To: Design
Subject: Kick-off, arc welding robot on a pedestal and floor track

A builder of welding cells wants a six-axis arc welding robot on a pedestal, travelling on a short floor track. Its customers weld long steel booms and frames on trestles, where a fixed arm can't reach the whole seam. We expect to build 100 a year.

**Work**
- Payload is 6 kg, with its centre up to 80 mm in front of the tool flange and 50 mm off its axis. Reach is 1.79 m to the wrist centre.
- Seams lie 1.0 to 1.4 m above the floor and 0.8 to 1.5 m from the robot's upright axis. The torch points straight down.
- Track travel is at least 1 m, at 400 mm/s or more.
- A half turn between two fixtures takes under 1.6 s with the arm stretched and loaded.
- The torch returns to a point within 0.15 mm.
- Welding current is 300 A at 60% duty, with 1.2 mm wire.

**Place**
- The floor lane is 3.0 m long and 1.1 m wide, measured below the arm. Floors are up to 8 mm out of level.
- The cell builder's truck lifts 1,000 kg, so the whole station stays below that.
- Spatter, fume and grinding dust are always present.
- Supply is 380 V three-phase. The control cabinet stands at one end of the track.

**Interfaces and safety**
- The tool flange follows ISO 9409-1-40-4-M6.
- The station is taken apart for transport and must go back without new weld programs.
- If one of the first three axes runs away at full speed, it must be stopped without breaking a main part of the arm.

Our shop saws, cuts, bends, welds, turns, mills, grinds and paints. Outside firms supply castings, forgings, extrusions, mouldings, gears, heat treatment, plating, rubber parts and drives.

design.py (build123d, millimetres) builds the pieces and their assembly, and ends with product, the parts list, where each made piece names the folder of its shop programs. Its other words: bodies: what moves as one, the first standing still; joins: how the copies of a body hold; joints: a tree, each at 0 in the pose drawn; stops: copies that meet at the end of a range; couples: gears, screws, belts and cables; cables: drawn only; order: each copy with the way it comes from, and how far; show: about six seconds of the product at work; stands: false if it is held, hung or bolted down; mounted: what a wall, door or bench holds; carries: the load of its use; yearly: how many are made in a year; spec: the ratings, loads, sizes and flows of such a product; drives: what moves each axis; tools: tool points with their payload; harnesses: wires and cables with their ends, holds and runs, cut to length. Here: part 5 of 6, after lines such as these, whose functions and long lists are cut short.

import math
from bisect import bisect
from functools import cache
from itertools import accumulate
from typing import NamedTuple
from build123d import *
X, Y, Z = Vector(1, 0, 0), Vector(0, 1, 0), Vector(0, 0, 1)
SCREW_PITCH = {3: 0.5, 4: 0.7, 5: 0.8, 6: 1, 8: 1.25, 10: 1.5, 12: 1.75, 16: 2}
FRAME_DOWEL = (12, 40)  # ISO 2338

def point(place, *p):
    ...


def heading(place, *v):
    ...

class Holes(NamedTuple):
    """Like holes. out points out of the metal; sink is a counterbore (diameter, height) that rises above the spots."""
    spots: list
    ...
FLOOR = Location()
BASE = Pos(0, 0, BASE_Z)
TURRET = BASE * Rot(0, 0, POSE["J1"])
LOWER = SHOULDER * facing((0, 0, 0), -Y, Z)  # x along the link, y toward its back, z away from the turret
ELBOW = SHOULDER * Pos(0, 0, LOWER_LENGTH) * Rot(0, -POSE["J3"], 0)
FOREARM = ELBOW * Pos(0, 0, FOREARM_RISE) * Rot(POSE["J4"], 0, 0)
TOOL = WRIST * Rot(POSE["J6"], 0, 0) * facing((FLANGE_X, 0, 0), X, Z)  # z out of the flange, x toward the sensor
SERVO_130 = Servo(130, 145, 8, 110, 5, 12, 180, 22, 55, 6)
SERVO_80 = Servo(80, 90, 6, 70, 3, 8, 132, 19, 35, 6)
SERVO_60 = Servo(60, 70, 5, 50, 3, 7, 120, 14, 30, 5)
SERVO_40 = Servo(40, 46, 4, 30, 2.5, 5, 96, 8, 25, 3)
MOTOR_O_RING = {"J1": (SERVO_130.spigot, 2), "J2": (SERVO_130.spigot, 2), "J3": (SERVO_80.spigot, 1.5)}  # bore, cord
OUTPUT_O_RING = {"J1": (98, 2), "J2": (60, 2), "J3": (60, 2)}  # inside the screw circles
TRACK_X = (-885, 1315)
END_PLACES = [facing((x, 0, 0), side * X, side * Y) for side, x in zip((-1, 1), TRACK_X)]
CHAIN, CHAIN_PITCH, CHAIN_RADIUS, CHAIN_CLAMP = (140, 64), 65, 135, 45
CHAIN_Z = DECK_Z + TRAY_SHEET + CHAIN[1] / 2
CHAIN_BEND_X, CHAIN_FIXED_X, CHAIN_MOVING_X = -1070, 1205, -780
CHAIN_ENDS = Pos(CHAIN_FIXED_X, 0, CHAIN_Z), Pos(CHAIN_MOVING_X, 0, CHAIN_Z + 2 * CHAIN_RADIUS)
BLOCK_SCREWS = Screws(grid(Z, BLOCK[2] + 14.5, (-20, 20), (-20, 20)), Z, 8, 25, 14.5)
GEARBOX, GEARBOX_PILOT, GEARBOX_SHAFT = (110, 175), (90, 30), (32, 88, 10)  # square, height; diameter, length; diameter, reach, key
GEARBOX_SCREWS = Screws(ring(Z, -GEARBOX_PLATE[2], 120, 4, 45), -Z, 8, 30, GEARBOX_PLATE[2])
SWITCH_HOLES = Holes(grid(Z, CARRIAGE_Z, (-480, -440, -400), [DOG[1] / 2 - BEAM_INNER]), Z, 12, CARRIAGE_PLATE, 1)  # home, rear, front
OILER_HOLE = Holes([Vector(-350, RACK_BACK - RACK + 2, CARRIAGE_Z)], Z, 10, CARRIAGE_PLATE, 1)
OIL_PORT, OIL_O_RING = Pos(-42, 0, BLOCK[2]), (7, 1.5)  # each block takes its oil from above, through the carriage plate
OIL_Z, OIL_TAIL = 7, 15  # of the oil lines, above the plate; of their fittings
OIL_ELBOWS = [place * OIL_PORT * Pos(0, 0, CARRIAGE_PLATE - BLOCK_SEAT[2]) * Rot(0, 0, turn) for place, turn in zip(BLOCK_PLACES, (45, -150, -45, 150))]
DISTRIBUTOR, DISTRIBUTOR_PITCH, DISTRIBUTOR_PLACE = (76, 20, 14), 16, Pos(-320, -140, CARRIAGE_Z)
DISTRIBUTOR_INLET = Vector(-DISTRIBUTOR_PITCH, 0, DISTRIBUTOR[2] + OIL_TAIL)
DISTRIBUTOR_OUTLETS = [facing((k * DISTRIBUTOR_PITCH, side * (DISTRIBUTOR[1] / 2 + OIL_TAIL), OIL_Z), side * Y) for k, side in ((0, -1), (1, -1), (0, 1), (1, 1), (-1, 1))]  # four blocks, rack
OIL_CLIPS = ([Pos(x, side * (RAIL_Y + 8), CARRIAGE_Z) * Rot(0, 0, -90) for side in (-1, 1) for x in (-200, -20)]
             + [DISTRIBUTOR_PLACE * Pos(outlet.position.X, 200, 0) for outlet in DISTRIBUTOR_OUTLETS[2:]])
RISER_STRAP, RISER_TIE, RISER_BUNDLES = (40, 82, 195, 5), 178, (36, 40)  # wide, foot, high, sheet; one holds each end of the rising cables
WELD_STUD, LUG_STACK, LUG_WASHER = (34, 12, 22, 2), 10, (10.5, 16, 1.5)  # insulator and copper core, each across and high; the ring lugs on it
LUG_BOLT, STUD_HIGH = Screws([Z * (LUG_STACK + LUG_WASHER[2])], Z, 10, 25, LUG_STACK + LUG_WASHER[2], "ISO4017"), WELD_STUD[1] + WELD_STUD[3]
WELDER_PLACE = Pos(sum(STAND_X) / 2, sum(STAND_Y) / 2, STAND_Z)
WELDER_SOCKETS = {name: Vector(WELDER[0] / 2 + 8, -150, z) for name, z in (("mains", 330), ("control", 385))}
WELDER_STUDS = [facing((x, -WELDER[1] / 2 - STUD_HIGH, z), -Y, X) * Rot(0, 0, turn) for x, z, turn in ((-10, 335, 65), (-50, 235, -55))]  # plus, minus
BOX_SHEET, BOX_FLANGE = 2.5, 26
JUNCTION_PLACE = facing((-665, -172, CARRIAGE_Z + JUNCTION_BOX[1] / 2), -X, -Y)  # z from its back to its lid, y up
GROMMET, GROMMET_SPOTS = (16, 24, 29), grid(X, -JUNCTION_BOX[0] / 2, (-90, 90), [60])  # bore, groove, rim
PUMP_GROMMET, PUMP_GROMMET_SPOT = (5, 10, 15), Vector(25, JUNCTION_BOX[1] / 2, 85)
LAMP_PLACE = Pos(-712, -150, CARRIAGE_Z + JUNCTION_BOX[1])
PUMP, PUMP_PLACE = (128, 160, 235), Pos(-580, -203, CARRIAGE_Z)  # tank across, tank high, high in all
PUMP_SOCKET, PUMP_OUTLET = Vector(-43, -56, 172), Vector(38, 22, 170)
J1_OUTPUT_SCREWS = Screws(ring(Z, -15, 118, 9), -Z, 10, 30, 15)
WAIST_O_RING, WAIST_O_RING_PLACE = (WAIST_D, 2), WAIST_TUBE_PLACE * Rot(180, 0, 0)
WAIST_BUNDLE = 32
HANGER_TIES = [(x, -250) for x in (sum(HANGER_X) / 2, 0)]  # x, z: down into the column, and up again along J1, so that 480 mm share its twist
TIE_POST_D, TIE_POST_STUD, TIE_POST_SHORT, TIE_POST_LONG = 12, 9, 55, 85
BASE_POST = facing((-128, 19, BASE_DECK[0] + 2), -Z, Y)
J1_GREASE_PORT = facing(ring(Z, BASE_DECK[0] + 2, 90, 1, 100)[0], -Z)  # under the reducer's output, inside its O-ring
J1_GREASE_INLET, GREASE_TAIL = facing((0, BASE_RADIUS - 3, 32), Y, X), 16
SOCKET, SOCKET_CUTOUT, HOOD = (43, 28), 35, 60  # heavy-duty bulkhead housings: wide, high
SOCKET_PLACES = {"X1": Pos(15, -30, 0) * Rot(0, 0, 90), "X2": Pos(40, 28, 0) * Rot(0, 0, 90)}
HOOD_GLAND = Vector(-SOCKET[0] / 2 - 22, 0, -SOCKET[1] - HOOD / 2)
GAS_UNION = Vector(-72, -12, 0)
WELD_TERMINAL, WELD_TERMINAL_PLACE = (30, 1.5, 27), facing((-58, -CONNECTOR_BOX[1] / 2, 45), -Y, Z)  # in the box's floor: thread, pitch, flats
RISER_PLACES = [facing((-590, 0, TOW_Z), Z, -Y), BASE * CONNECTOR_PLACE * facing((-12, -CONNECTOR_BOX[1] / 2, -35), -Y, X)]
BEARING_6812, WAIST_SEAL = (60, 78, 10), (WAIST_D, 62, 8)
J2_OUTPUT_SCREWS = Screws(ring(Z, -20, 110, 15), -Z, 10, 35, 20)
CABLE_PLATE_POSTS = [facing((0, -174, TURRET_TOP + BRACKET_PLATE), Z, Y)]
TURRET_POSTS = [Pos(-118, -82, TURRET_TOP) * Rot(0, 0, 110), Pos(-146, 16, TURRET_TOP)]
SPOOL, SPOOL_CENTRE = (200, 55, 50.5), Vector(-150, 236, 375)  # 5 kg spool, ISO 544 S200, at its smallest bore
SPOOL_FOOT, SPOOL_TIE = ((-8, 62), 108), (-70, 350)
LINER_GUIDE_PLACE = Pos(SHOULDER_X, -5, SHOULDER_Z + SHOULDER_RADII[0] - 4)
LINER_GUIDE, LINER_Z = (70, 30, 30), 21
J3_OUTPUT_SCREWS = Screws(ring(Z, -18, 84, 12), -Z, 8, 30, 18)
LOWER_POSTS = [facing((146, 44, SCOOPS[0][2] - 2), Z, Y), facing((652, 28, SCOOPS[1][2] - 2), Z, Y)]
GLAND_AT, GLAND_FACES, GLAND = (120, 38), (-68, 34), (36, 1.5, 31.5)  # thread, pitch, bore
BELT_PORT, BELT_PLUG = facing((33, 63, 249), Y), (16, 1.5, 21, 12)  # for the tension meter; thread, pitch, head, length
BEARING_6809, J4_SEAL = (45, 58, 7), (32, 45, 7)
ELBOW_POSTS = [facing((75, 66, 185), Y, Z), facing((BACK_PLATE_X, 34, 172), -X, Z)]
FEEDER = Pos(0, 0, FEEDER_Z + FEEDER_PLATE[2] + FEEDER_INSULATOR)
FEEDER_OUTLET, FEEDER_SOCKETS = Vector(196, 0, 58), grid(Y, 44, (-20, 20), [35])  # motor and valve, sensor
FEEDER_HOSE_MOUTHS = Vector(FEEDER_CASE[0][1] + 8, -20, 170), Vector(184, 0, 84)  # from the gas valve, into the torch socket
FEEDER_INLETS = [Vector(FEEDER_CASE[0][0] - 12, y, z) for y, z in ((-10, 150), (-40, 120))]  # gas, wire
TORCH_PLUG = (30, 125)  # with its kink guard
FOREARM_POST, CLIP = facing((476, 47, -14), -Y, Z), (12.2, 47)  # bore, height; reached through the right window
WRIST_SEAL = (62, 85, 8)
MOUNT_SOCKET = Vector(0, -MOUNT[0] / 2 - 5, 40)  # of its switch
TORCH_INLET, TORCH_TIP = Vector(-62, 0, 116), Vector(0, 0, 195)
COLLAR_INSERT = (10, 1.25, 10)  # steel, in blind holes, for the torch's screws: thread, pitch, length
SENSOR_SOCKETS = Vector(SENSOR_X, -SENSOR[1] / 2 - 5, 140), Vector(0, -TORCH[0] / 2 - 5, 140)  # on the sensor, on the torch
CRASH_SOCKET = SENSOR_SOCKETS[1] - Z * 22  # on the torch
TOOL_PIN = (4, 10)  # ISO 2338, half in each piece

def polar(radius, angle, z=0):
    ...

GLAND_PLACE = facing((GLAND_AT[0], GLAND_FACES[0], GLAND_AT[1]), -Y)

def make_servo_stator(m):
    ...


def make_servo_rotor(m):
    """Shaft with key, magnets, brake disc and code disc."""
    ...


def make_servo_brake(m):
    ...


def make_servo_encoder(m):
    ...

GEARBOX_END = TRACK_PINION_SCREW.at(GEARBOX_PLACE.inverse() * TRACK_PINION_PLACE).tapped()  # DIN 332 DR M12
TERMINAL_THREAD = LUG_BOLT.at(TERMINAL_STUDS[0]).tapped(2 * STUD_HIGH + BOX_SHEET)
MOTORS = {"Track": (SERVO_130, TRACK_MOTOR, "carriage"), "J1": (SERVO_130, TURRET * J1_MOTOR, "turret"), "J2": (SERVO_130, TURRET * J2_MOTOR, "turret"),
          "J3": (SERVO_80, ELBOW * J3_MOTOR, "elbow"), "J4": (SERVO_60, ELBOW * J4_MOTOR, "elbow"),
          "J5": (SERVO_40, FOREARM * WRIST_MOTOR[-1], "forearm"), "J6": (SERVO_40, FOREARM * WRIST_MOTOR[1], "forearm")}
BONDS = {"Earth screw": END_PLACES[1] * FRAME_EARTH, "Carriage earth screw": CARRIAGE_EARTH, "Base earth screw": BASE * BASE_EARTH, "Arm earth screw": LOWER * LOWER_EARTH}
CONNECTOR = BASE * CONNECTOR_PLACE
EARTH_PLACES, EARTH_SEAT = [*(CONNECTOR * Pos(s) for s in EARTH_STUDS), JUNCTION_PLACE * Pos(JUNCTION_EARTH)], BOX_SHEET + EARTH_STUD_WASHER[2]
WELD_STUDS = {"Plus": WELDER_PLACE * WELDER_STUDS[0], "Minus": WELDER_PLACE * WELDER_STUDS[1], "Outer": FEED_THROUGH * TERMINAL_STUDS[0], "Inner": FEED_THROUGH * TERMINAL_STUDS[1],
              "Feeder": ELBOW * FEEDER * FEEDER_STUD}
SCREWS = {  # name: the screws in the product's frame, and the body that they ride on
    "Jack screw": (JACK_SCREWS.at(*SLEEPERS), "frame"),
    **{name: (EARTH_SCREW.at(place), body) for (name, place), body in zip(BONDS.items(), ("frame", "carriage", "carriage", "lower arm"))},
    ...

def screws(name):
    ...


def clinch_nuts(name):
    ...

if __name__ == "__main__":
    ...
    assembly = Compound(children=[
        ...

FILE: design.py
        MOTORS["J1"][1] * make_servo_stator(MOTORS["J1"][0]),  # J1 stator-1
        MOTORS["J1"][1] * make_servo_rotor(MOTORS["J1"][0]),  # J1 rotor-1
        MOTORS["J1"][1] * make_servo_brake(MOTORS["J1"][0]),  # J1 brake-1
        MOTORS["J1"][1] * make_servo_encoder(MOTORS["J1"][0]),  # J1 encoder-1
        MOTORS["J2"][1] * make_servo_stator(MOTORS["J2"][0]),  # J2 stator-1
        MOTORS["J2"][1] * make_servo_rotor(MOTORS["J2"][0]),  # J2 rotor-1
        MOTORS["J2"][1] * make_servo_brake(MOTORS["J2"][0]),  # J2 brake-1
        MOTORS["J2"][1] * make_servo_encoder(MOTORS["J2"][0]),  # J2 encoder-1
        MOTORS["J3"][1] * make_servo_stator(MOTORS["J3"][0]),  # J3 stator-1
        MOTORS["J3"][1] * make_servo_rotor(MOTORS["J3"][0]),  # J3 rotor-1
        MOTORS["J3"][1] * make_servo_brake(MOTORS["J3"][0]),  # J3 brake-1
        MOTORS["J3"][1] * make_servo_encoder(MOTORS["J3"][0]),  # J3 encoder-1
        MOTORS["J4"][1] * make_servo_stator(MOTORS["J4"][0]),  # J4 stator-1
        MOTORS["J4"][1] * make_servo_rotor(MOTORS["J4"][0]),  # J4 rotor-1
        MOTORS["J4"][1] * make_servo_brake(MOTORS["J4"][0]),  # J4 brake-1
        MOTORS["J4"][1] * make_servo_encoder(MOTORS["J4"][0]),  # J4 encoder-1
        MOTORS["J5"][1] * make_servo_stator(MOTORS["J5"][0]),  # J5 stator-1
        MOTORS["J5"][1] * make_servo_rotor(MOTORS["J5"][0]),  # J5 rotor-1
        MOTORS["J5"][1] * make_servo_brake(MOTORS["J5"][0]),  # J5 brake-1
        MOTORS["J5"][1] * make_servo_encoder(MOTORS["J5"][0]),  # J5 encoder-1
        MOTORS["J6"][1] * make_servo_stator(MOTORS["J6"][0]),  # J6 stator-1
        MOTORS["J6"][1] * make_servo_rotor(MOTORS["J6"][0]),  # J6 rotor-1
        MOTORS["J6"][1] * make_servo_brake(MOTORS["J6"][0]),  # J6 brake-1
        MOTORS["J6"][1] * make_servo_encoder(MOTORS["J6"][0]),  # J6 encoder-1
        *clinch_nuts("Lid screw"),  # Lid nut
        *clinch_nuts("Terminal screw"),  # Terminal nut
        *clinch_nuts("Lamp screw"),  # Lamp nut
        *clinch_nuts("Socket screw"),  # Socket nut
        *clinch_nuts("Hatch screw"),  # Hatch nut
        *clinch_nuts("Upper strap screw"),  # Upper strap nut
        *screws("Hatch screw"),  # Hatch screw
        *screws("Jack screw"),  # Jack screw
        *screws("Earth screw"),  # Earth screw
        *screws("Carriage earth screw"),  # Carriage earth screw
        *screws("Base earth screw"),  # Base earth screw
        *screws("Arm earth screw"),  # Arm earth screw
        *screws("Plus lug bolt"),  # Plus lug bolt
        *screws("Minus lug bolt"),  # Minus lug bolt
        *screws("Outer lug bolt"),  # Outer lug bolt
        *screws("Inner lug bolt"),  # Inner lug bolt
        *screws("Feeder lug bolt"),  # Feeder lug bolt
        *screws("Rail screw"),  # Rail screw
        *screws("Rack screw"),  # Rack screw
        *screws("Guard screw right"),  # Guard screw right
        *screws("Guard screw left"),  # Guard screw left
        *screws("Chain anchor screw"),  # Chain anchor screw
        *screws("Chain tow screw"),  # Chain tow screw
        *screws("Block screw"),  # Block screw
        *screws("Gearbox screw"),  # Gearbox screw
        *screws("Gearbox plate screw"),  # Gearbox plate screw
        *screws("Mesh screw"),  # Mesh screw
        *screws("Track motor screw"),  # Track motor screw
        *screws("Track pinion screw"),  # Track pinion screw
        *screws("Tow bracket screw"),  # Tow bracket screw
        *screws("Lower strap screw"),  # Lower strap screw
        *screws("Upper strap screw"),  # Upper strap screw
        *screws("Distributor screw"),  # Distributor screw
        *screws("Source screw"),  # Source screw
        *screws("Junction box screw"),  # Junction box screw
        *screws("Lid screw"),  # Lid screw
        *screws("Terminal screw"),  # Terminal screw
        *screws("Lamp screw"),  # Lamp screw
        *screws("Pump screw"),  # Pump screw
        *screws("Pedestal bolt"),  # Pedestal bolt
        *screws("Foot levelling screw"),  # Foot levelling screw
        *screws("Top levelling screw"),  # Top levelling screw
        *screws("Top plate screw"),  # Top plate screw
        *screws("Hanger screw"),  # Hanger screw
        *screws("Base screw"),  # Base screw
        *screws("Connector box screw"),  # Connector box screw
        *screws("Socket screw"),  # Socket screw
        *screws("Board screw"),  # Board screw
        *screws("Waist tube screw"),  # Waist tube screw
        *screws("J1 output screw"),  # J1 output screw
        *screws("J1 case screw"),  # J1 case screw
        *screws("J1 motor screw"),  # J1 motor screw
        *screws("J1 pinion screw"),  # J1 pinion screw
        *screws("Stop screw"),  # Stop screw
        *screws("Cable plate screw"),  # Cable plate screw
        *screws("Spool bracket screw"),  # Spool bracket screw
        *screws("Liner guide screw"),  # Liner guide screw
        *screws("Liner clamp screw"),  # Liner clamp screw
        *screws("J2 case screw"),  # J2 case screw
        *screws("J2 motor screw"),  # J2 motor screw
        *screws("J2 gear screw"),  # J2 gear screw
        *screws("J2 output screw"),  # J2 output screw
        *screws("J3 output screw"),  # J3 output screw
        *screws("Cap screw"),  # Cap screw
        *screws("Blanking screw"),  # Blanking screw
        *screws("J3 case screw"),  # J3 case screw
        *screws("J3 motor screw"),  # J3 motor screw
        *screws("J3 gear screw"),  # J3 gear screw
        *screws("J4 case screw"),  # J4 case screw
        *screws("J4 motor screw"),  # J4 motor screw
        *screws("J4 plate screw"),  # J4 plate screw
        *screws("Back plate screw"),  # Back plate screw
        *screws("Feeder plate screw"),  # Feeder plate screw
        *screws("Feeder screw"),  # Feeder screw
        *screws("J4 motor pulley screw"),  # J4 motor pulley screw
        *screws("J4 tube pulley screw"),  # J4 tube pulley screw
        *screws("Drive tube screw"),  # Drive tube screw
        *screws("J4 output screw"),  # J4 output screw
        *screws("Forearm screw"),  # Forearm screw
        *screws("J5 motor screw"),  # J5 motor screw
        *screws("J6 motor screw"),  # J6 motor screw
        *screws("J5 plate screw"),  # J5 plate screw
        *screws("J6 plate screw"),  # J6 plate screw
        *screws("J5 case screw"),  # J5 case screw
        *screws("Right cover screw"),  # Right cover screw
        *screws("Left cover screw"),  # Left cover screw
        *screws("J5 motor pulley screw"),  # J5 motor pulley screw
        *screws("J5 input pulley screw"),  # J5 input pulley screw
        *screws("J6 motor pulley screw"),  # J6 motor pulley screw
        *screws("Cross pulley screw"),  # Cross pulley screw
        *screws("Cross gear screw"),  # Cross gear screw
        *screws("J6 gear screw"),  # J6 gear screw
        *screws("J5 output screw"),  # J5 output screw
        *screws("J6 case screw"),  # J6 case screw
        *screws("Trunnion screw"),  # Trunnion screw
        *screws("J6 output screw"),  # J6 output screw
        *screws("Adapter screw"),  # Adapter screw
        *screws("Mount screw"),  # Mount screw
        *screws("Collar screw"),  # Collar screw
        *screws("Torch screw"),  # Torch screw
        *screws("Bracket screw"),  # Bracket screw
        *screws("Sensor screw"),  # Sensor screw
    ])


# ================================================================ wiring
# The controller stands in a cabinet of its own, with the seven servo drives, the brake outputs and the two-channel stop circuit,
# whose contactors cut the drives and the welding source. Each supply is fused there. Its cables come in at the front end of the track.
#   380 V servo drives, 5.5 A (17 A peak): track motor by its own screened cable; J1 and J2 by a screened cable and the 40 A contacts of socket X1
#   220 V servo drives: J3 4 A, J4 2.5 A, J5 and J6 1 A each (peaks three times that), by a second screened cable and the 16 A contacts of X1
#   24 V brake outputs, 0.3 to 0.9 A each, feeder drive, 3.3 A, and gas valve output, 0.3 A, by a third screened cable and the 10 A contacts of X1
#   5 V encoder supply, 0.15 A each, with an RS-485 pair: track by its own cable; J1 to J6 by socket X2
#   5 V and an RS-485 pair for the seam sensor, by socket X2 to the feeder, and on inside the torch lead
#   24 V, 20 mA, by the same way through the collision mount's break contact: when this loop opens, the stop circuit halts the drives and the arc
#   3.6 V from primary cells, each through its fuse and diode on the battery board, keeps the six arm encoders' turn counts, by a third pair
#       inside each encoder cable's screen; the track is homed on its switch
#   24 V I/O, 1.2 A, to the junction box: home and overtravel switches, oil pump, signal tower
#   24 V and 0 to 10 V welding interface, by its own screened cable to the source: arc on, voltage set point, arc established, ready, fault, actual current
#   380 V mains, 16 A, to the welding source, which gives 350 A at 60% duty, 271 A r.m.s.; its plus lead runs up the arm to the feeder, its return back through the chain
#   16 mm2 protective earth to the track's frame, and through the chain to the carriage and to the robot's base; 2.5 mm2 on to the lower arm
# The welding lead is two in parallel on the track and four in the arm. Each ends in a crimped ring lug, bolted to its terminal under a spring washer and a boot.
# Through the waist, the motors' cores lie loose and greased in a sleeve, and so bear J1's twist; from the turret on, each motor's have a PUR jacket up to the gland of its plug.
# A closed spatter sleeve covers the arm's bundle. Every signal cable's screen has a drain wire, which joins the encoder's case, a stud in the connector box and the cabinet.
WELD_AMPS, TRACK_LEADS, ARM_LEADS, LUG_FAN = 271, 2, 4, 100  # the lugs on a terminal are spread over this angle
MOTOR_WIRES = {"J1": (1.5, 5.5, 0.9), "J2": (1.5, 5.5, 0.9), "J3": (0.75, 4, 0.5), "J4": (0.5, 2.5, 0.4), "J5": (0.25, 1, 0.3), "J6": (0.25, 1, 0.3)}  # mm2, amps, brake amps
JACKETS = {"J1power": ("6x1.5", 8.5), "J2power": ("6x1.5", 8.5), "J3power": ("6x0.75", 6.6), "J4power": ("6x0.5", 6.2), "J5power": ("6x0.25", 5), "J6power": ("6x0.25", 5),
           "feeder": ("4x0.75", 5.6)}
SCREEN = ("SCREEN", "grey", 0)
POWER_CORES = [("U", "brown"), ("V", "black"), ("W", "grey"), ("PE", "green-yellow"), ("BRAKE+", "red"), ("BRAKE-", "blue")]
POWER_PINS = (1, 2, 6, 3, 4, 5)  # of these cores at each motor: in the M23 5 + PE insert, 3 is the leading earth contact, joined to the shell
ENCODER_CORES = [("5V", "red", 0.15), ("0V", "black", 0.15), ("SD+", "green", 0.02), ("SD-", "yellow", 0.02)]
BACKUP_CORES = [("VBAT", "orange", 0.001), ("GND", "brown", 0.001)]
CRASH_CORES = [("CRASH_24V", "white", 0.02), ("CRASH_IN", "blue", 0.02)]
WELD_CORES = [("ARC_ON", "white"), ("ARC_ON_COM", "brown"), ("VOLTS_SET", "green"), ("VOLTS_SET_COM", "yellow"), ("ARC_OK", "grey"), ("ARC_OK_COM", "pink"),
              ("READY", "blue"), ("READY_COM", "red"), ("FAULT", "black"), ("FAULT_COM", "violet"), ("AMPS_ACTUAL", "orange"), ("AMPS_ACTUAL_COM", "white")]
IO_CORES = [("+24V", "brown", 0.3), ("0V", "blue", 0.3), ("HOME", "black", 0.02), ("REAR", "grey", 0.02), ("FRONT", "white", 0.02), ("PUMP", "violet", 0.85),
            ("PUMP_0V", "pink", 0.85), ("RED", "red", 0.05), ("AMBER", "yellow", 0.05), ("GREEN", "green", 0.05), ("LAMP_0V", "orange", 0.15), ("PE", "green-yellow", 0)]


def at(place, *p):
    return list(point(place, *p))


def end(on, by, place, p, out, **words):
    ways = {key: list(heading(place, words.pop(key))) for key in ("row", "exit") if key in words}
    return {"on": on, "by": by, "at": at(place, p), "out": list(heading(place, out)), **ways, **words}


def hold(place, p, along, **words):
    return {"at": at(place, p), "along": list(heading(place, along)), **words}


def tied(copy, place, d, along, length=TIE_POST_SHORT, **words):
    """A bundle of diameter d, tied to the head of a post on the side of its x; a negative d takes the other side."""
    return hold(place, ((d + math.copysign(TIE_POST_D, d)) / 2, 0, length - 4), along, tie=copy, **words)


def run(*via, cover="sleeve"):
    return {"via": list(via), "cover": cover}


def motor_ends(axis, **words):
    m, place, _ = MOTORS[axis]
    plugs = ("M23 6" if m is SERVO_130 else "M17 6", "M12 8") if m.square > 40 else ("Micro-Fit 2x3", "JST GH 7")
    return {f"{axis}{kind}": end(f"{axis} {part}-1", plug, place, mouth, Y, row=Z if words else X, keyed=f"a sleeve marked {axis}", fitted_in_place=True, **words)
            for kind, part, plug, mouth in zip(("power", "encoder"), ("stator", "encoder"), plugs, m.sockets)}


def net(axis, core):
    return core if core in ("PE", "SCREEN") else f"{axis}_{core}"


def motor_pins(axes, cores):
    """Net, the pin at the motor, wire and amps."""
    return [(net(axis, POWER_CORES[k][0]), f"{axis}power.{POWER_PINS[k]}", f"{size if k < 4 else 0.25} mm2 flex {POWER_CORES[k][1]}", (amps, amps, amps, 0, brake, brake)[k])
            for axis, (size, amps, brake) in MOTOR_WIRES.items() if axis in axes for k in cores]


def bond(screw, out):
    return end(f"{screw}-1", "ring M8", BONDS[screw], (0, 0, 0), out, row=Z)


def stud_ring(k):
    return end(f"Earth stud-{k}", "ring M5", EARTH_PLACES[k - 1], Z * EARTH_SEAT, -X if k == 3 else -Y, row=Z)


def lugs(name, count):
    """The ring lugs on a welding terminal, one above another."""
    return {f"{name}{k + 1}": end(f"{name} lug bolt-1", "ring M10", WELD_STUDS[name], Z * LUG_STACK * k / count, polar(1, LUG_FAN * ((k + 0.5) / count - 0.5)), row=Z) for k in range(count)}


def weld_leads(name, start, to, count, size):
    return [[name, f"{start}{k}.1", f"cabinet.{k}" if to == "cabinet" else f"{to}{k}.1", f"{size} mm2 silicone black", round(WELD_AMPS / count, 1)] for k in range(1, count + 1)]


def jacketed(plug):
    """The cable to a plug, from where its jacket starts on the turret."""
    kind, d = JACKETS[plug]
    cores = [[name, str(k), to.split(".")[1], "{3} {0} {1}".format(*wire.split()), amps] for k, (name, to, wire, amps) in enumerate(X1_PINS) if to.startswith(plug)]
    return {"kind": f"{kind} PUR robot cable", "d": d, "from": "jackets", "to": plug, "cores": cores}


FEEDER_PINS = [("FEED+", "feeder.1", "0.75 mm2 flex red", 3.3), ("FEED-", "feeder.2", "0.75 mm2 flex blue", 3.3),
               ("VALVE+", "feeder.3", "0.25 mm2 flex white", 0.3), ("VALVE-", "feeder.4", "0.25 mm2 flex violet", 0.3)]
X1_CABLES = {("9x1.5 screened chain cable", 12): [("PE", "earth.1", "1.5 mm2 flex green-yellow", 0)] + motor_pins(("J1", "J2"), range(4)),  # pin 1 is the leading earth
             ("16x1 screened chain cable", 14): motor_pins(("J3", "J4", "J5", "J6"), range(4)),
             ("16x0.75 screened chain cable", 12.5): motor_pins(MOTOR_WIRES, (4, 5)) + FEEDER_PINS}
X1_PINS = [pin for pins in X1_CABLES.values() for pin in pins]
SIGNAL_CORES = {to: [(net(axis, core), colour, amps) for core, colour, amps in ENCODER_CORES] + pair + [SCREEN]
                for axis, to, pair in [*((axis, f"{axis}encoder", BACKUP_CORES) for axis in MOTOR_WIRES), ("SEAM", "sensor", CRASH_CORES)]}
SIGNAL_TAILS = list(enumerate((core for cores in SIGNAL_CORES.values() for core in cores), 1))  # where their jackets end in the connector box
BATTERY_PINS = [(f"tails.{tail}", *core) for tail, core in SIGNAL_TAILS if core in BACKUP_CORES]
X2_PINS = [(f"tails.{tail}", *core) for tail, core in SIGNAL_TAILS if core not in (*BACKUP_CORES, SCREEN)] + [("drains.1", *SCREEN)]
ON_FEEDER = ELBOW * FEEDER
TURRET_BUNDLE, ARM_BUNDLE = 36, 32

ARM_HARNESS = {
    "name": "Arm", "after": "Feeder screw-1",
    "ends": {
        "X1": end("Connector box-1", "heavy-duty 42", CONNECTOR * SOCKET_PLACES["X1"], (0, 0, 10), Z, drawn="Power socket-1", amps=16, fitted_in_place=True),
        "X2": end("Connector box-1", "heavy-duty 42", CONNECTOR * SOCKET_PLACES["X2"], (0, 0, 10), Z, drawn="Socket-1", amps=10, fitted_in_place=True),
        "tails": {"by": "strip", "body": "carriage", **hold(BASE, (-285, 22, 82), (1, -0.35, -0.6))},
        "battery": {"board": "Battery board-1", "ref": "J1", "fitted_in_place": True},
        "drains": {"by": "splice", "body": "carriage", **hold(CONNECTOR, (-12, 22, 42), (1, 0, 0.5))},
        "earth": stud_ring(1), "bond": stud_ring(2), "screens": stud_ring(3), "lower": bond("Arm earth screw", X + Z / 2),
        "jackets": {"by": "strip", "body": "turret", **hold(TURRET * TURRET_POSTS[0], ((TURRET_BUNDLE + TIE_POST_D) / 2, -25, TIE_POST_SHORT), (0, 1, -0.15))},
        "gas_in": end("Gas union-1", "fitting", CONNECTOR, GAS_UNION + Z * 14, Z),
        **lugs("Inner", ARM_LEADS), **lugs("Feeder", ARM_LEADS),
        **motor_ends("J1", exit=-X), **motor_ends("J2"), **motor_ends("J3"), **motor_ends("J4"), **motor_ends("J5"), **motor_ends("J6"),
        "feeder": end("Feeder motor-1", "M17 6", ON_FEEDER, FEEDER_SOCKETS[0], Y, keyed="a second key position", fitted_in_place=True),
        "sensor": end("Feeder motor-1", "M12 8", ON_FEEDER, FEEDER_SOCKETS[1], Y, keyed="pins in place of sockets", fitted_in_place=True),
        "gas_out": end("Feeder case-1", "fitting", ON_FEEDER, FEEDER_INLETS[0], -X),
    },

    "holds": {
        "neck": hold(BASE, (-215, 0, 48), (1, 0, -0.25)),
        "base": tied("Tie post-1", BASE * BASE_POST, -WAIST_BUNDLE, Y, after="Tie post-1"),
        **{name: hold(BASE, (x, 0, z), way * Z, tie="Harness hanger-1", after="Hanger screw-1") for name, way, (x, z) in zip(("drop", "axis"), (-1, 1), HANGER_TIES)},
        "waist": tied("Tie post-2", TURRET * TURRET_POSTS[0], TURRET_BUNDLE, (0, 1, -0.15)),
        "rear": tied("Tie post-3", TURRET * TURRET_POSTS[1], -17, Y),
        "spool": hold(TURRET, (SPOOL_TIE[0], 184, SPOOL_TIE[1]), (1, 0, 0.35), tie="Spool bracket-1", after="Spool bracket screw-1"),
        "turret": tied("Tie post-6", TURRET * CABLE_PLATE_POSTS[0], -ARM_BUNDLE, (0, -1, 0.15)),
        "shoulder": tied("Long tie post-1", LOWER * LOWER_POSTS[0], ARM_BUNDLE, (0, -0.8, -0.6), TIE_POST_LONG),
        "arm": tied("Tie post-4", LOWER * LOWER_POSTS[1], ARM_BUNDLE, (0, -0.7, 0.7)),
        "gland": hold(ELBOW * GLAND_PLACE, (0, 0, 5), -Z, by="Conduit gland-1"),
        "elbow": tied("Tie post-5", ELBOW * ELBOW_POSTS[0], -ARM_BUNDLE, -Y),
        "leads": hold(ELBOW, (-100, 135, 320), (0, -0.2, 1)),
        "tube": tied("Long tie post-2", ELBOW * ELBOW_POSTS[1], 12, (0, -1, -0.2), TIE_POST_LONG),
        "forearm": hold(FOREARM * FOREARM_POST, (0, 0, CLIP[1]), -Y, by="Cable clip-1"),
    },
    "runs": [
        *[[name, length, "neck"] for name, length in (("X1", 150), ("tails", 85), ("earth", 185), ("bond", 195), ("gas_in", 170), ("Inner1", 125), ("Inner2", 120), ("Inner3", 120), ("Inner4", 125))],
        ["X2", 85, "tails"], ["battery", 130, "tails"], ["screens", 60, "drains", 65, "tails"], ["neck", 90, "base"],
        run("base", 305, at(BASE, -86, 0, -30), "drop", 160, at(BASE, -43, 0, -305), "axis"),
        run("axis", 645, at(BASE, 0, 0, 0), at(BASE, 0, 0, 240), at(TURRET, -35, -22, 292), "jackets", 25.3, "waist"),
        run("waist", 116, "rear"), run("rear", 135, "J1power"), run("rear", 180, "J1encoder"),
        run("rear", 290, at(TURRET, -190, 120, 275), at(TURRET, -140, 180, 300), "spool"), run("spool", 145, "J2power"), run("spool", 155, "J2encoder"),
        run("waist", 290, at(TURRET, -165, -135, 265), at(TURRET, -100, -194, 268), "turret"),
        run("turret", 420, at(TURRET, 110, -205, 340), at(TURRET, 75, -205, 425), "shoulder"),
        run("shoulder", 545, at(LOWER, 260, 66, 130), at(LOWER, 540, 66, 130), "arm"), ["shoulder", 150, at(LOWER, 178, 72, 128), "lower"],
        run("arm", 490, at(ELBOW, -65, -250, 55), at(ELBOW, 65, -225, 110), "gland"),
        run("gland", 320, at(ELBOW, 120, 40, 38), at(ELBOW, 135, 105, 85), "elbow"), run("elbow", 130, "J3power"), run("elbow", 135, "J3encoder"),
        run("elbow", 210, at(ELBOW, -30, 135, 230), "J4power"), run("elbow", 255, at(ELBOW, -80, 125, 230), "J4encoder"),
        run("elbow", 250, at(ELBOW, 0, 135, 270), "feeder"), run("elbow", 245, at(ELBOW, 20, 135, 270), "sensor"),
        run("elbow", 590, at(ELBOW, -130, 85, 260), at(ELBOW, -190, 20, 410), "gas_out"),
        run("elbow", 275, at(ELBOW, -60, 140, 220), "leads"), *[["leads", length, f"Feeder{k + 1}"] for k, length in enumerate((185, 170, 160, 155))],
        run("elbow", 205, at(ELBOW, -50, 95, 178), "tube"),
        run("tube", 590, at(FOREARM, 0, 0, 0), at(FOREARM, 215, 0, 0), at(FOREARM, 350, 0, 10), "forearm"),
        *[["forearm", length, name] for name, length in (("J5power", 130), ("J5encoder", 76), ("J6power", 115), ("J6encoder", 115))],
    ],
    "wires": [[name, f"X1.{k + 1}", f"jackets.{k}" if k else to, wire, amps] for k, (name, to, wire, amps) in enumerate(X1_PINS)]
    + [[name, f"{plug}.{k + 1}", to, f"0.14 mm2 flex {colour}", amps] for plug, pins in (("X2", X2_PINS), ("battery", BATTERY_PINS)) for k, (to, name, colour, amps) in enumerate(pins)]
    + [["SCREEN", "drains.1", f"tails.{tail}", "0.14 mm2 flex grey", 0] for tail, core in SIGNAL_TAILS if core == SCREEN]
    + [["SCREEN", "drains.1", "screens.1", "1.5 mm2 flex grey", 0], ["PE", "bond.1", "lower.1", "2.5 mm2 flex green-yellow", 0]]
    + weld_leads("WELD+", "Inner", "Feeder", ARM_LEADS, 25),
    "cables": [{"kind": "7x0.14 screened twisted-pair robot cable", "d": 4.8, "from": "tails", "to": to,  # three pairs and the drain wire
                "cores": [[name, str(len(cores) * k + n + 1), str(n + 1), colour, amps] for n, (name, colour, amps) in enumerate(cores)]} for k, (to, cores) in enumerate(SIGNAL_CORES.items())]
    + [jacketed(plug) for plug in JACKETS]
    + [{"kind": "PA hose 6x4 black", "d": 6, "from": "gas_in", "to": "gas_out"}],
}


def terminals(side):
    """One row of the junction box's terminal strip."""
    return end("Terminal strip-1", "ferrule", JUNCTION_PLACE, (0, 20 * side, 24), side * Y, row=X, pitch=7)


CHAIN_CABLE = round(CHAIN_FIXED_X + CHAIN_MOVING_X + 2 * (CHAIN_CLAMP - CHAIN_BEND_X) + math.pi * CHAIN_RADIUS)
TRACK_HARNESS = {
    "name": "Track", "after": "Connector box screw-1",
    "ends": {
        "cabinet": {"by": "open", "at": [TRACK_X[1] + 20, 0, CHAIN_Z], "out": [-1, 0, 0]},
        "X1": end("Power socket-1", "heavy-duty 42", CONNECTOR * SOCKET_PLACES["X1"], HOOD_GLAND, -X, drawn="Power plug-1", after="Power plug-1", amps=16, fitted_in_place=True),
        "X2": end("Socket-1", "heavy-duty 42", CONNECTOR * SOCKET_PLACES["X2"], (0, 0, -SOCKET[1]), -Z, row=Y, amps=10, fitted_in_place=True),
        "carriage": bond("Carriage earth screw", -X), "base": bond("Base earth screw", -X),
        "gas": end("Gas union-1", "fitting", CONNECTOR, GAS_UNION - Z * 16, -Z),
        **lugs("Outer", TRACK_LEADS), **lugs("Plus", TRACK_LEADS), **lugs("Minus", TRACK_LEADS),
        **motor_ends("Track"),
        "mains": end("Welding source-1", "ferrule", WELDER_PLACE, WELDER_SOCKETS["mains"], X, row=Y, pitch=7),
        "control": end("Welding source-1", "M23 12", WELDER_PLACE, WELDER_SOCKETS["control"], X, fitted_in_place=True),
        "strip": terminals(1),
    },
    "holds": {
        "anchor": hold(CHAIN_ENDS[0], (CHAIN_CLAMP, 0, 0), -X, by="Chain lower run-1"),
        "tow": hold(CHAIN_ENDS[1], (CHAIN_CLAMP, 0, 0), -X, by="Chain upper run-1"),
        **{name: hold(RISER_PLACES[k], (0, -RISER_BUNDLES[k] / 2, RISER_TIE), way * Z, tie=f"Riser strap-{k + 1}") for k, (name, way) in enumerate((("foot", 1), ("riser", -1)))},
        "branch": hold(FLOOR, (-515, 0, 970), (0.27, 0, 1)),
    },
    "runs": [
        ["cabinet", 86, "anchor"], {"via": ["anchor", CHAIN_CABLE, "tow"], "chain": True},
        run("tow", 220, "foot", 436, "branch", 302, "riser", cover="ties"),
        ["riser", 185, "X1"], ["riser", 425, "X2"], run("riser", 525, at(BASE, -440, 95, 0), at(BASE, -370, 112, 135), "base"),
        ["riser", 215, "Outer1"], ["riser", 220, "Outer2"], ["branch", 325, "Plus1"], ["branch", 330, "Plus2"], ["tow", 260, "Minus1"], ["tow", 280, "Minus2"],
        ["foot", 1270, [-480, 40, 820], [-576, 0, 986], [-684, -40, 1176], [-612, -50, 1337], "gas"],
        ["tow", 620, "Trackpower"], ["tow", 555, "Trackencoder"], ["tow", 545, "carriage"],
        ["tow", 510, "mains"], ["foot", 370, "control"],
        ["tow", 285, [-680, -45, 430], at(JUNCTION_PLACE, GROMMET_SPOTS[1]), "strip"],
    ],
    "wires": weld_leads("WELD+", "Plus", "Outer", TRACK_LEADS, 70) + weld_leads("WELD-", "Minus", "cabinet", TRACK_LEADS, 70)
    + [["PE", f"{to}.1", f"cabinet.{k}", "16 mm2 flex green-yellow", 0] for k, to in ((3, "carriage"), (4, "base"))],
    "cables": [
        *[{"kind": kind, "d": d, "from": "cabinet", "to": "X1",
           "cores": [[pin[0], f"A{k + 1}", str(k + 1), "green-yellow" if pin[0] == "PE" else "black", pin[3]] for k, pin in enumerate(X1_PINS) if pin in pins]} for (kind, d), pins in X1_CABLES.items()],
        {"kind": "31x0.25 screened twisted-pair chain cable", "d": 15, "from": "cabinet", "to": "X2",  # fifteen pairs and the drain wire; the seven 5 V pairs are thicker
         "cores": [[name, f"B{k + 1}", str(k + 1), f"{colour} 0.75 mm2" if name.endswith(("_5V", "_0V")) else colour, amps] for k, (_, name, colour, amps) in enumerate(X2_PINS)]},
        {"kind": "12x0.25 screened twisted-pair chain cable", "d": 8.5, "from": "cabinet", "to": "control",
         "cores": [[name, f"G{k + 1}", str(k + 1), colour, 0.02] for k, (name, colour) in enumerate(WELD_CORES)]},
        {"kind": "6x1.5 screened chain cable", "d": 10, "from": "cabinet", "to": "Trackpower",
         "cores": [[net("TRACK", core), f"C{k + 1}", str(POWER_PINS[k]), colour, (5.5, 5.5, 5.5, 0, 0.9, 0.9)[k]] for k, (core, colour) in enumerate(POWER_CORES)]},
        {"kind": "5x0.25 screened twisted-pair chain cable", "d": 5.5, "from": "cabinet", "to": "Trackencoder",
         "cores": [[net("TRACK", core), f"D{k + 1}", str(k + 1), colour, amps] for k, (core, colour, amps) in enumerate([*ENCODER_CORES, SCREEN])]},
        {"kind": "4x6 chain cable", "d": 13.5, "from": "cabinet", "to": "mains",
         "cores": [[name, f"E{k + 1}", str(k + 1), POWER_CORES[k][1], 16 * (k < 3)] for k, name in enumerate(("L1", "L2", "L3", "PE"))]},
        {"kind": "12x0.5 chain cable", "d": 8.5, "from": "cabinet", "to": "strip", "cores": [[name, f"F{k + 1}", str(k + 1), colour, amps] for k, (name, colour, amps) in enumerate(IO_CORES)]},
        {"kind": "PU hose 6x4 orange", "d": 6, "from": "cabinet", "to": "gas"},
    ],
}

CARRIAGE_HARNESS = {
    "name": "Carriage", "after": "Pump screw-1",
    "ends": {
        "strip": terminals(-1),
        "earth": stud_ring(4),
        "lamp": end("Lamp foot-1", "lead", LAMP_PLACE, (0, 0, 0), -Z, row=X, pitch=2),
        "pump": end("Oil pump-1", "M12 4", PUMP_PLACE, PUMP_SOCKET, -Y, exit=(-0.6, 0, -1), fitted_in_place=True),
        **{name: end(f"Proximity switch-{k + 1}", "lead", Pos(SWITCH_HOLES.spots[k]), (0, 0, 14), Z, row=X, pitch=2) for k, name in enumerate(("home", "rear", "front"))},
    },
    "holds": {"box": hold(JUNCTION_PLACE, (-30, -90, 60), -X), "fork": hold(FLOOR, (-540, -112, 290), X)},
    "runs": [["strip", 90, "box"], ["earth", 115, "box"], run("lamp", 260, at(JUNCTION_PLACE, 20, 0, 70), "box", cover="grey sleeve"),
             run("box", 250, at(JUNCTION_PLACE, GROMMET_SPOTS[0]), [-690, -78, 272], "fork", cover="grey sleeve"),
             *[run("fork", length, name, cover="grey sleeve") for name, length in (("home", 115), ("rear", 150), ("front", 190))],
             ["box", 805, at(JUNCTION_PLACE, 25, 40, 85), at(JUNCTION_PLACE, PUMP_GROMMET_SPOT), [-765, -228, 530], [-793, -268, 380], [-735, -268, 275], "pump"]],
    "wires": [[IO_CORES[pin - 1][0], f"strip.{pin}", f"{to}.{k + 1}", f"0.34 mm2 {IO_CORES[pin - 1][1]}", IO_CORES[pin - 1][2]]
              for to, pins in (("home", (1, 2, 3)), ("rear", (1, 2, 4)), ("front", (1, 2, 5)), ("lamp", (8, 9, 10, 11))) for k, pin in enumerate(pins)]
    + [["PE", "strip.12", "earth.1", "1.5 mm2 flex green-yellow", 0]],
    "cables": [{"kind": "2x0.5 orange cable", "d": 4.8, "from": "strip", "to": "pump",  # M12, A-coded: plus on 1, 0 V on 3
                "cores": [[name, terminal, pin, colour, amps] for terminal, pin, (name, colour, amps) in zip("67", "13", IO_CORES[5:7])]}],
}


def oil_line(name, source, to, clips, lengths, *points):
    """A 4 mm tube between two fittings, through the clips of these numbers."""
    holds = {f"clip{k}": hold(OIL_CLIPS[k - 1], Z * OIL_Z, Y, by=f"Oil line clip-{k}") for k in clips}
    via = [word for pair in zip(["source", *holds], lengths) for word in pair]
    return {"name": name, "after": "Distributor screw-1", "ends": {"source": source, "to": to}, "holds": holds, "runs": [[*via, *points, "to"]],
            "cables": [{"kind": "PA hose 4x2.5 orange", "d": 4, "from": "source", "to": "to"}]}


OIL_OUTLETS = [end("Oil distributor-1", "fitting", DISTRIBUTOR_PLACE * outlet, (0, 0, 0), Z) for outlet in DISTRIBUTOR_OUTLETS]
OIL_POINTS = [*(end(f"Oil elbow-{k + 1}", "fitting", place, (OIL_TAIL, 0, OIL_Z), X) for k, place in enumerate(OIL_ELBOWS)), end("Rack oiler-1", "fitting", Pos(OILER_HOLE.spots[0]), (0, 0, 20), Z)]
OIL_WAYS = {"Right rear": ([], [90]), "Right front": ([1, 2], [155, 180, 137]), "Left rear": ([5], [178, 190]), "Left front": ([6, 3, 4], [178, 250, 180, 137]),  # clips, lengths
            "Rack": ([7], [178, 135])}
OIL_LINES = [oil_line("Oil line", end("Oil pump-1", "fitting", PUMP_PLACE, PUMP_OUTLET, X), end("Oil distributor-1", "fitting", DISTRIBUTOR_PLACE, DISTRIBUTOR_INLET, Z), [], [300]),
             *(oil_line(f"{name} oil line", source, to, *way) for (name, way), source, to in zip(OIL_WAYS.items(), OIL_OUTLETS, OIL_POINTS))]

GREASE_LINE = {  # new grease enters under the J1 reducer, and drives the old out at the turret's vent
    "name": "Grease line", "after": "Tie post-1",
    "ends": {"inlet": end("Grease inlet-1", "fitting", BASE * J1_GREASE_INLET, -Z * GREASE_TAIL, -Z), "port": end("Grease fitting-1", "fitting", BASE * J1_GREASE_PORT, Z * GREASE_TAIL, Z)},
    "holds": {},
    "runs": [["inlet", 125, "port"]],
    "cables": [{"kind": "PA hose 6x3 black", "d": 6, "from": "inlet", "to": "port"}],
}

FEEDER_HOSE = {
    "name": "Feeder hose",
    "ends": {"valve": end("Feeder case-1", "fitting", ON_FEEDER, FEEDER_HOSE_MOUTHS[0], X), "socket": end("Feeder head-1", "fitting", ON_FEEDER, FEEDER_HOSE_MOUTHS[1], Z)},
    "holds": {},
    "runs": [["valve", 190, at(ON_FEEDER, 190, -18, 200), at(ON_FEEDER, 225, -8, 160), "socket"]],
    "cables": [{"kind": "PU hose 6x4 black", "d": 6, "from": "valve", "to": "socket"}],
}

SENSOR_LEAD = {
    "name": "Sensor lead",
    "ends": {name: end(copy, "M8 5", TOOL, mouth, -Y) for name, copy, mouth in zip(("sensor", "torch"), ("Seam sensor-1", "Torch body-1"), SENSOR_SOCKETS)},
    "holds": {},
    "runs": [["torch", 170, "sensor"]],
    "cables": [{"kind": "5x0.14 screened twisted-pair cable", "d": 4.2, "from": "torch", "to": "sensor",
                "cores": [[net("SEAM", core), str(k + 1), str(k + 1), colour, amps] for k, (core, colour, amps) in enumerate([*ENCODER_CORES, SCREEN])]}],
}

CRASH_LEAD = {
    "name": "Crash lead",
    "ends": {"mount": end("Collision mount-1", "M8 3", TOOL, MOUNT_SOCKET, -Y), "torch": end("Torch body-1", "M8 3", TOOL, CRASH_SOCKET, -Y)},
    "holds": {},
    "runs": [["mount", 130, "torch"]],
    "cables": [{"kind": "2x0.25 cable", "d": 4, "from": "mount", "to": "torch", "cores": [[name, pin, pin, colour, amps] for pin, (name, colour, amps) in zip("13", CRASH_CORES)]}],
}

EARTH_LEAD = {
    "name": "Earth lead",
    "ends": {"frame": bond("Earth screw", X),
             "cabinet": {"by": "open", "at": at(END_PLACES[1], 190, 30, 45), "out": [0, -1, 0]}},
    "holds": {},
    "runs": [["frame", 140, "cabinet"]],
    "wires": [["PE", "frame.1", "cabinet.1", "16 mm2 flex green-yellow", 0]],
}
HARNESSES = [ARM_HARNESS, TRACK_HARNESS, CARRIAGE_HARNESS, *OIL_LINES, GREASE_LINE, FEEDER_HOSE, SENSOR_LEAD, CRASH_LEAD, EARTH_LEAD]


def through(body, place, p, way):
    return [body, at(place, p), list(heading(place, way))]


LINER_RISE = [through("turret", TURRET * LINER_GUIDE_PLACE, (18, 0, LINER_Z), (1, 0, 0.3)), through("turret", TURRET, (228, -5, 680), (0.2, 0, 1))]
CABLES = [  # the welding wire's Bowden liner from the spool to the feeder, and its kink guard at the guide
    {"d": 7, "finish": "dark grey plastic", "through": [
        through("turret", TURRET, SPOOL_CENTRE + Z * 95, (1, -0.2, 0.2)), through("turret", TURRET * LINER_GUIDE_PLACE, (-18, 0, LINER_Z), X), *LINER_RISE,
        through("turret", TURRET, (335, 50, 795), (0.2, 1, 0.5)),
        through("elbow", ELBOW, (20, 170, -10), (-1, -0.2, 0.9)), through("elbow", ON_FEEDER, (-230, 40, 40), (0, -0.3, 1)), through("elbow", ON_FEEDER, FEEDER_INLETS[1], X)]},
    {"d": 13, "finish": "dark grey plastic", "through": LINER_RISE},
    # The torch lead is bought ready-made, 1.35 m with its plug: liner, current, gas and six signal cores. The straight wrist takes 1.15 m of it, and the rest
    # lets J4 and J6 turn. With the wrist folded, the slack stands in a bow on the forearm's left
    {"d": 22, "finish": "black rubber", "through": [
        through("elbow", ON_FEEDER, FEEDER_OUTLET + X * TORCH_PLUG[1], X), through("forearm", FOREARM, (460, 170, 235), (-0.1, 1, 0.9)),
        through("forearm", FOREARM, (465, 410, 235), (0.6, 0.9, -1)), through("forearm", FOREARM, (615, 125, -45), (0.1, -1, -0.3)), through("tool", TOOL, TORCH_INLET, (1, 0, 0.35))]},
]


# ================================================================ product
RED, BLACK = "#c62a2c paint", "#202122 paint"
S235, A356, ALUMINIUM = "mild steel S235", "aluminium A356", "aluminium 6061-T6"
MADE = {
    (S235, RED): ["Sleeper", "Beam", "Foot rib", "Cross member", "End plate", "Rail pad", "Rack ledge", "Switch dog", "Guard", "Chain tray", "Tow bracket", "Stand leg", "Stand deck",
                  "Junction box", "Junction lid", "Cable plate", "Shoulder cap", "Elbow cap"],
    ("structural steel S355", RED): ["Spool bracket"],
    (S235, BLACK): ["Carriage plate", "Striker", "Foot plate", "Column", "Gusset", "Column head", "Top plate", "Connector box", "Battery hatch", "Gearbox plate", "Mesh block",
                    "Riser strap", "Waist stop"],
    (S235, "zinc steel"): ["Motor plate", "J4 motor plate", "Harness hanger", "Pinion washer"],
    ("alloy steel 42CrMo4", "zinc steel"): ["Tie post", "Long tie post"],
    ("cast iron", BLACK): ["Base"],
    (A356, RED): ["Turret", "Lower arm", "Elbow housing", "Forearm", "Right cover", "Left cover"],  # the four links are A356-T6, solution treated, quenched and aged before they are machined
    (ALUMINIUM, RED): ["Liner guide", "Back plate", "J4 flange", "Wrist body"],
    (ALUMINIUM, "aluminium"): ["Tool adapter", "J4 cable tube", "Sensor bracket"],
    (ALUMINIUM, BLACK): ["Feeder plate"],
    ("steel C45", "blackened steel"): ["Waist tube", "Drive tube", "Trunnion", "Cross shaft", "Spacer"],
    ("alloy steel 42CrMo4", "steel"): ["Track pinion", "J1 pinion", "Tool flange"],
    ("phenolic laminate", "black plastic"): ["Insulating collar", "Feeder insulator"],
    ("foam", "black rubber"): ["Lid gasket", "Base gasket", "Hatch gasket"],
    ("FR4", "green plastic"): ["Battery board"],
}


def female(*patterns):
    return [{"male": False, "d": h.d, "pitch": h.pitch, "from": list(s), "to": list(s - h.out * h.depth)} for h in patterns for s in h.spots]


def male(d, pitch, start, end):
    return [{"male": True, "d": d, "pitch": pitch, "from": [0, 0, start], "to": [0, 0, end]}]


def bought(name, grams, finish="steel", material="steel", threads=()):
    return {"bought": name, "grams": grams, "finish": finish, "material": material} | ({"threads": threads} if threads else {})


SERVO_NAMES = {SERVO_130: ("2 kW 7.7 N m 380 V 5.5 A, 2500/4000 rpm", 9500), SERVO_80: ("750 W 2.39 N m 220 V 4 A, 3000/6000 rpm", 3300),
               SERVO_60: ("400 W 1.27 N m 220 V 2.5 A, 3000/6000 rpm", 1600), SERVO_40: ("100 W 0.32 N m 220 V 1 A, 3000/6000 rpm", 600)}


def servo_pieces(axis):
    m = MOTORS[axis][0]
    rating, grams = SERVO_NAMES[m]
    name = f"AC servo motor {rating}, {m.square} mm flange, with shaft seal, 24 V brake and 23-bit absolute encoder"
    centre = female(Holes([Vector(0, 0, -m.shaft_length)], -Z, 6, 19, 1)) if m.shaft > 14 else ()
    return {f"{axis} stator": bought(name, 0.55 * grams, "black paint"), f"{axis} rotor": bought(name, 0.24 * grams, threads=centre),
            f"{axis} brake": bought(name, 0.17 * grams, "dark grey paint"), f"{axis} encoder": bought(name, 0.04 * grams, "black paint", "aluminium")}


def reducer_pieces(axis, name, grams, *circles):
    case, output, driver = grams
    return {f"{axis} reducer case": bought(name, case, "blackened steel"), f"{axis} reducer input": bought(name, driver),
            f"{axis} reducer output": bought(name, output, threads=female(*[screws.tapped() for screws in circles]))}


def bearing_pieces(piece, name, grams):
    return {f"{piece} inner": bought(name, 0.35 * grams), f"{piece} outer": bought(name, 0.65 * grams)}


CLINCHED = {"Junction box-1": ("Lid", "Terminal", "Lamp"), "Connector box-1": ("Socket", "Hatch", "Upper strap")}
GEARBOX_NAME, CHAIN_NAME = "planetary gearbox 15:1, size 110, keyed shafts", "energy chain, closed, 56 x 124 inside, R135"
LAMP_NAME, FEEDER_NAME = "LED signal tower 24 V 3 W", "four-roll MIG feeder unit with gear motor 24 V 80 W and torch connector"
TORCH_NAME, MOUNT_NAME = "MIG machine torch 350 A at 60% duty, air-cooled, with insulated housing", "spring-loaded breakaway torch mount with break contact 24 V"
POWER_NAME = "heavy-duty modular connector 24B with hood and latch: 8 crimp contacts 40 A 830 V, 16 of 16 A 400 V, 17 of 10 A 160 V, leading earth"
PIECES = {name: {"folder": name.lower().replace(" ", "_"), "material": material, "finish": finish} for (material, finish), names in MADE.items() for name in names} | {
    "Rail": bought("profile guide rail size 30 x 2080, hardened and ground", 9300),
    "Guide block": bought("linear guide ball block size 30, with wipers", 880, threads=female(BLOCK_SCREWS.tapped())),
    "Rack": bought("rack module 2, 24 x 24, hardened teeth", 5400, "blackened steel"),
    "Buffer": bought("polyurethane buffer 40 x 30 with M10 stud", 60, "black rubber", "rubber", male(10, 1.5, 0, -14)),
    "Stop pad": bought("polyurethane buffer 25 x 12, 95 Shore A, with M10 stud", 20, "black rubber", "rubber", male(10, 1.5, 0, -14)),
    "Crush pad": bought("single-use crush buffer 32 x 40, co-polyester, 560 J over 25 mm, with M10 stud", 35, "black rubber", "TPE", male(10, 1.5, 0, -14)),
    "Elbow crush pad": bought("single-use crush buffer 25 x 20, co-polyester, 170 J over 12.5 mm, with M10 stud", 20, "black rubber", "TPE", male(10, 1.5, 0, -14)),
    "Anchor": bought("chemical floor anchor stud M16", 120, "zinc steel", threads=male(16, 2, 75, 0)),
    **{f"{name} nut": {"bought": f"CLINCH M{SCREWS[f'{name} screw'][0].size}"} for names in CLINCHED.values() for name in names},
    "Earth stud": {"bought": "STUD M5x12"}, "Earth stud nut": {"bought": "ISO4032 M5"}, "Earth stud washer": bought("serrated lock washer DIN 6798 A 5.3", 0.3, "zinc steel"),
    "Spool hub nut": {"bought": "ISO7040 M12"},
    "Earth lock washer": bought("serrated lock washer DIN 6798 A 8.4", 1, "zinc steel"),
    "Anchor washer": {"bought": "ISO7089 M16"}, "Anchor nut": {"bought": "ISO4032 M16"}, "Jack nut": {"bought": "ISO4032 M16"},
    "Chain lower run": bought(CHAIN_NAME, 6000, "#8f8a84 plastic", "PA6"), "Chain upper run": bought(CHAIN_NAME, 1900, "#2c2a29 plastic", "PA6"),
    "Gearbox case": bought(GEARBOX_NAME, 5500, "aluminium", threads=female(GEARBOX_SCREWS.tapped(), SERVO_130.screws(25).at(Pos(0, 0, GEARBOX[1])).tapped())),
    "Gearbox output": bought(GEARBOX_NAME, 2600, threads=female(GEARBOX_END)), "Gearbox input": bought(GEARBOX_NAME, 600),
    "Welding source": bought("MIG/MAG inverter welding source 350 A at 60% duty, 380 V, with robot interface and M10 terminals", 28000, "#2f4f8f paint",
                             threads=female(LUG_BOLT.at(*WELDER_STUDS).tapped())),
    "Terminal strip": bought("screw terminal strip, 12 ways, 2.5 mm2", 120, "grey plastic", "PA6"),
    "Grommet": bought("grommet 16 x 24", 4, "black rubber", "rubber"), "Pump grommet": bought("grommet 5 x 10", 1, "black rubber", "rubber"),
    "Lamp foot": bought(LAMP_NAME, 180, "white plastic", "ABS"), "Green lamp": bought(LAMP_NAME, 50, "#7d9160 plastic", "PC"),
    "Amber lamp": bought(LAMP_NAME, 50, "#cfb070 plastic", "PC"), "Red lamp": bought(LAMP_NAME, 50, "#c2644a plastic", "PC"),
    "Oil pump": bought("electric oil pump 24 V 20 W with 2 l tank", 2600, "black plastic", "aluminium"),
    "Rack oiler": bought("oil drip nozzle M10 x 1", 25, "brass", "brass", male(10, 1, 0, -12)),
    "Oil distributor": bought("piston oil distributor, five metered outlets of 0.1 cm3, for 4 mm tube", 190, "brass", "brass"),
    "Oil elbow": bought("swivel elbow M6 for 4 mm tube", 9, "nickel", "brass", male(6, 1, 0, -7)),
    "Oil line clip": bought("clip for 4 mm tube, with M6 stud", 1, "black plastic", "PA6", male(6, 1, 0, -TIE_POST_STUD)),
    "Block O-ring": {"bought": "ORING {}x{}".format(*OIL_O_RING)},
    **{f"{where} chock": bought("steel-filled epoxy chocking resin", grams, "dark grey plastic", "epoxy resin") for where, grams in (("Foot", 530), ("Top", 145))},
    "Proximity switch": bought("inductive proximity switch M12, 4 mm range, 24 V PNP, with lock nut", 35, "nickel", "brass", male(12, 1, 0, -40)),
    "Power socket": bought(POWER_NAME, 340, "dark grey paint", "aluminium"), "Power plug": bought(POWER_NAME, 480, "black paint", "aluminium"),
    "Socket": bought("heavy-duty bulkhead socket 10B, 42 crimp contacts 10 A 250 V", 190, "dark grey paint", "aluminium"),
    **{f"{box} box sealant": bought("polyurethane seam sealant", 3, "black rubber", "rubber") for box in ("Junction", "Connector")},
    "Frame dowel": {"bought": "ISO2338 {}x{}".format(*FRAME_DOWEL)}, "Key": bought("parallel key DIN 6885 A 3 x 3 x 10", 0.7),
    "Feeder bush": bought("insulating shoulder bush for M6", 1, "white plastic", "PA6-GF30"),
    "Collar plug": bought("push-in silicone plug for a 10 mm hole", 0.7, "black rubber", "silicone"),
    "Collar insert": bought("solid threaded insert M5 in M10 x 1.25, 10 long", 4, threads=male(*COLLAR_INSERT[:2], COLLAR_INSERT[2], 0)
                            + female(Holes([Z * COLLAR_INSERT[2]], Z, 5, COLLAR_INSERT[2], SCREW_PITCH[5]))),
    "Tool pin": {"bought": "ISO2338 {}x{}".format(*TOOL_PIN)},
    "Belt plug": bought("screw plug DIN 908 M16 x 1.5", 24, "zinc steel", threads=male(*BELT_PLUG[:2], 0, -BELT_PLUG[3])),
    "Grease inlet": bought("bulkhead grease nipple M10 x 1 for 6 mm tube", 12, "zinc steel", threads=male(10, 1, 0, -6)),
    "Grease fitting": bought("straight grease line fitting M6 for 6 mm tube", 8, "nickel", "brass", male(6, 1, 0, -7)),
    "Gas union": bought("push-in bulkhead union 6 mm", 30, "nickel", "brass", male(16, 1.5, 0, 14)),
    "Weld terminal": bought("insulated feed-through terminal 400 A, M30 x 1.5, copper core tapped M10", 130, "black plastic", "copper",
                            male(*WELD_TERMINAL[:2], 0, -BOX_SHEET - WELD_STUD[1]) + female(TERMINAL_THREAD)),
    "Weld terminal nut": bought("insulating collar nut M30 x 1.5", 5, "black plastic", "PA6-GF30", female(Holes([Z * WELD_STUD[1]], Z, WELD_TERMINAL[0], WELD_STUD[1], WELD_TERMINAL[1]))),
    "Lug washer": bought("ribbed conical spring washer 10.5 x 16 x 1.5", 1.3, "zinc steel"),
    "Terminal boot": bought("silicone terminal boot for a 34 mm insulator", 10, "black rubber", "silicone"),
    "Bulkhead nut": {"bought": "ISO4035 M16x1.5"}, "Standoff": {"bought": "STANDOFF M3x8"}, "Dowel": {"bought": "ISO2338 6x12"},
    "Spool hub": bought("braked spool hub 50 mm", 350, "black plastic", threads=male(12, 1.75, -4, -22) + male(36, 2, 39 + SPOOL[1] / 2, 84)),
    "Spool nut": bought("spool hub ring nut M36 x 2", 45, "black plastic", "PA6", female(Holes([Vector(0, 0, 14)], Z, 36, 14, 2))),
    "Wire spool": bought("welding wire 1.2 mm on spool S200", 5300, "copper"),
    "Cable clip": bought("stand-off cable clip with M6 stud", 5, "black plastic", "PA6", male(6, 1, 0, -TIE_POST_STUD)),
    "Grease nipple": bought("grease nipple DIN 71412 M10 x 1", 7, "zinc steel", threads=male(10, 1, 0, -6)),
    "Conduit gland": bought("conduit gland M36 x 1.5 with strain relief", 65, "nickel", "brass", male(GLAND[0], GLAND[1], 0, -10)),
    "J1 O-ring": {"bought": "ORING 179x2"}, "J2 O-ring": {"bought": "ORING 157x2"}, "J3 O-ring": {"bought": "ORING 130x2"},
    **{f"{axis} {where} O-ring": {"bought": "ORING {}x{}".format(*size)} for where, sizes in (("motor", MOTOR_O_RING), ("output", OUTPUT_O_RING)) for axis, size in sizes.items()},
    "Waist O-ring": {"bought": "ORING {}x{}".format(*WAIST_O_RING)},
    "Vent plug": bought("screw plug DIN 908 M10 x 1, with bonded seal", 7, "zinc steel", threads=male(10, 1, 0, -8)),
    "Edge bush": bought("ribbed push-in cable bush for a 56 mm bore", 6, "black plastic", "PA6"),
    **{name: bought("ribbed blanking plug for an 8 mm hole", 1, "black rubber", "rubber") for name in ("Cheek plug", "Deck plug")},

    **{f"{axis} seal": bought("shaft seal {} x {} x {} NBR".format(*size), 25, "black rubber", "rubber NBR") for axis, size in (("J1", WAIST_SEAL), ("J4", J4_SEAL), ("J6", WRIST_SEAL))},
    **bearing_pieces("J1 bearing", "ball bearing 6812", 100), **bearing_pieces("J4 bearing", "ball bearing 6809-2RS", 40), **bearing_pieces("J5 bearing", "ball bearing 6811-2RS", 80),
    "Cross bearing inner": {"bought": "BEARING 688"}, "Cross bearing outer": {"bought": "BEARING 688"},
    **reducer_pieces("J1", "hollow cycloidal reducer size 50C, 490 N m, with output seal and centre gear", (7000, 7300, 1900), J1_OUTPUT_SCREWS),
    **reducer_pieces("J2", "cycloidal reducer size 80N, 121:1, 784 N m, with output seal and input gear", (2600, 6700, 400), J2_OUTPUT_SCREWS),
    **reducer_pieces("J3", "cycloidal reducer size 42N, 126:1, 412 N m, with output seal and input gear", (1900, 4400, 250), J3_OUTPUT_SCREWS),
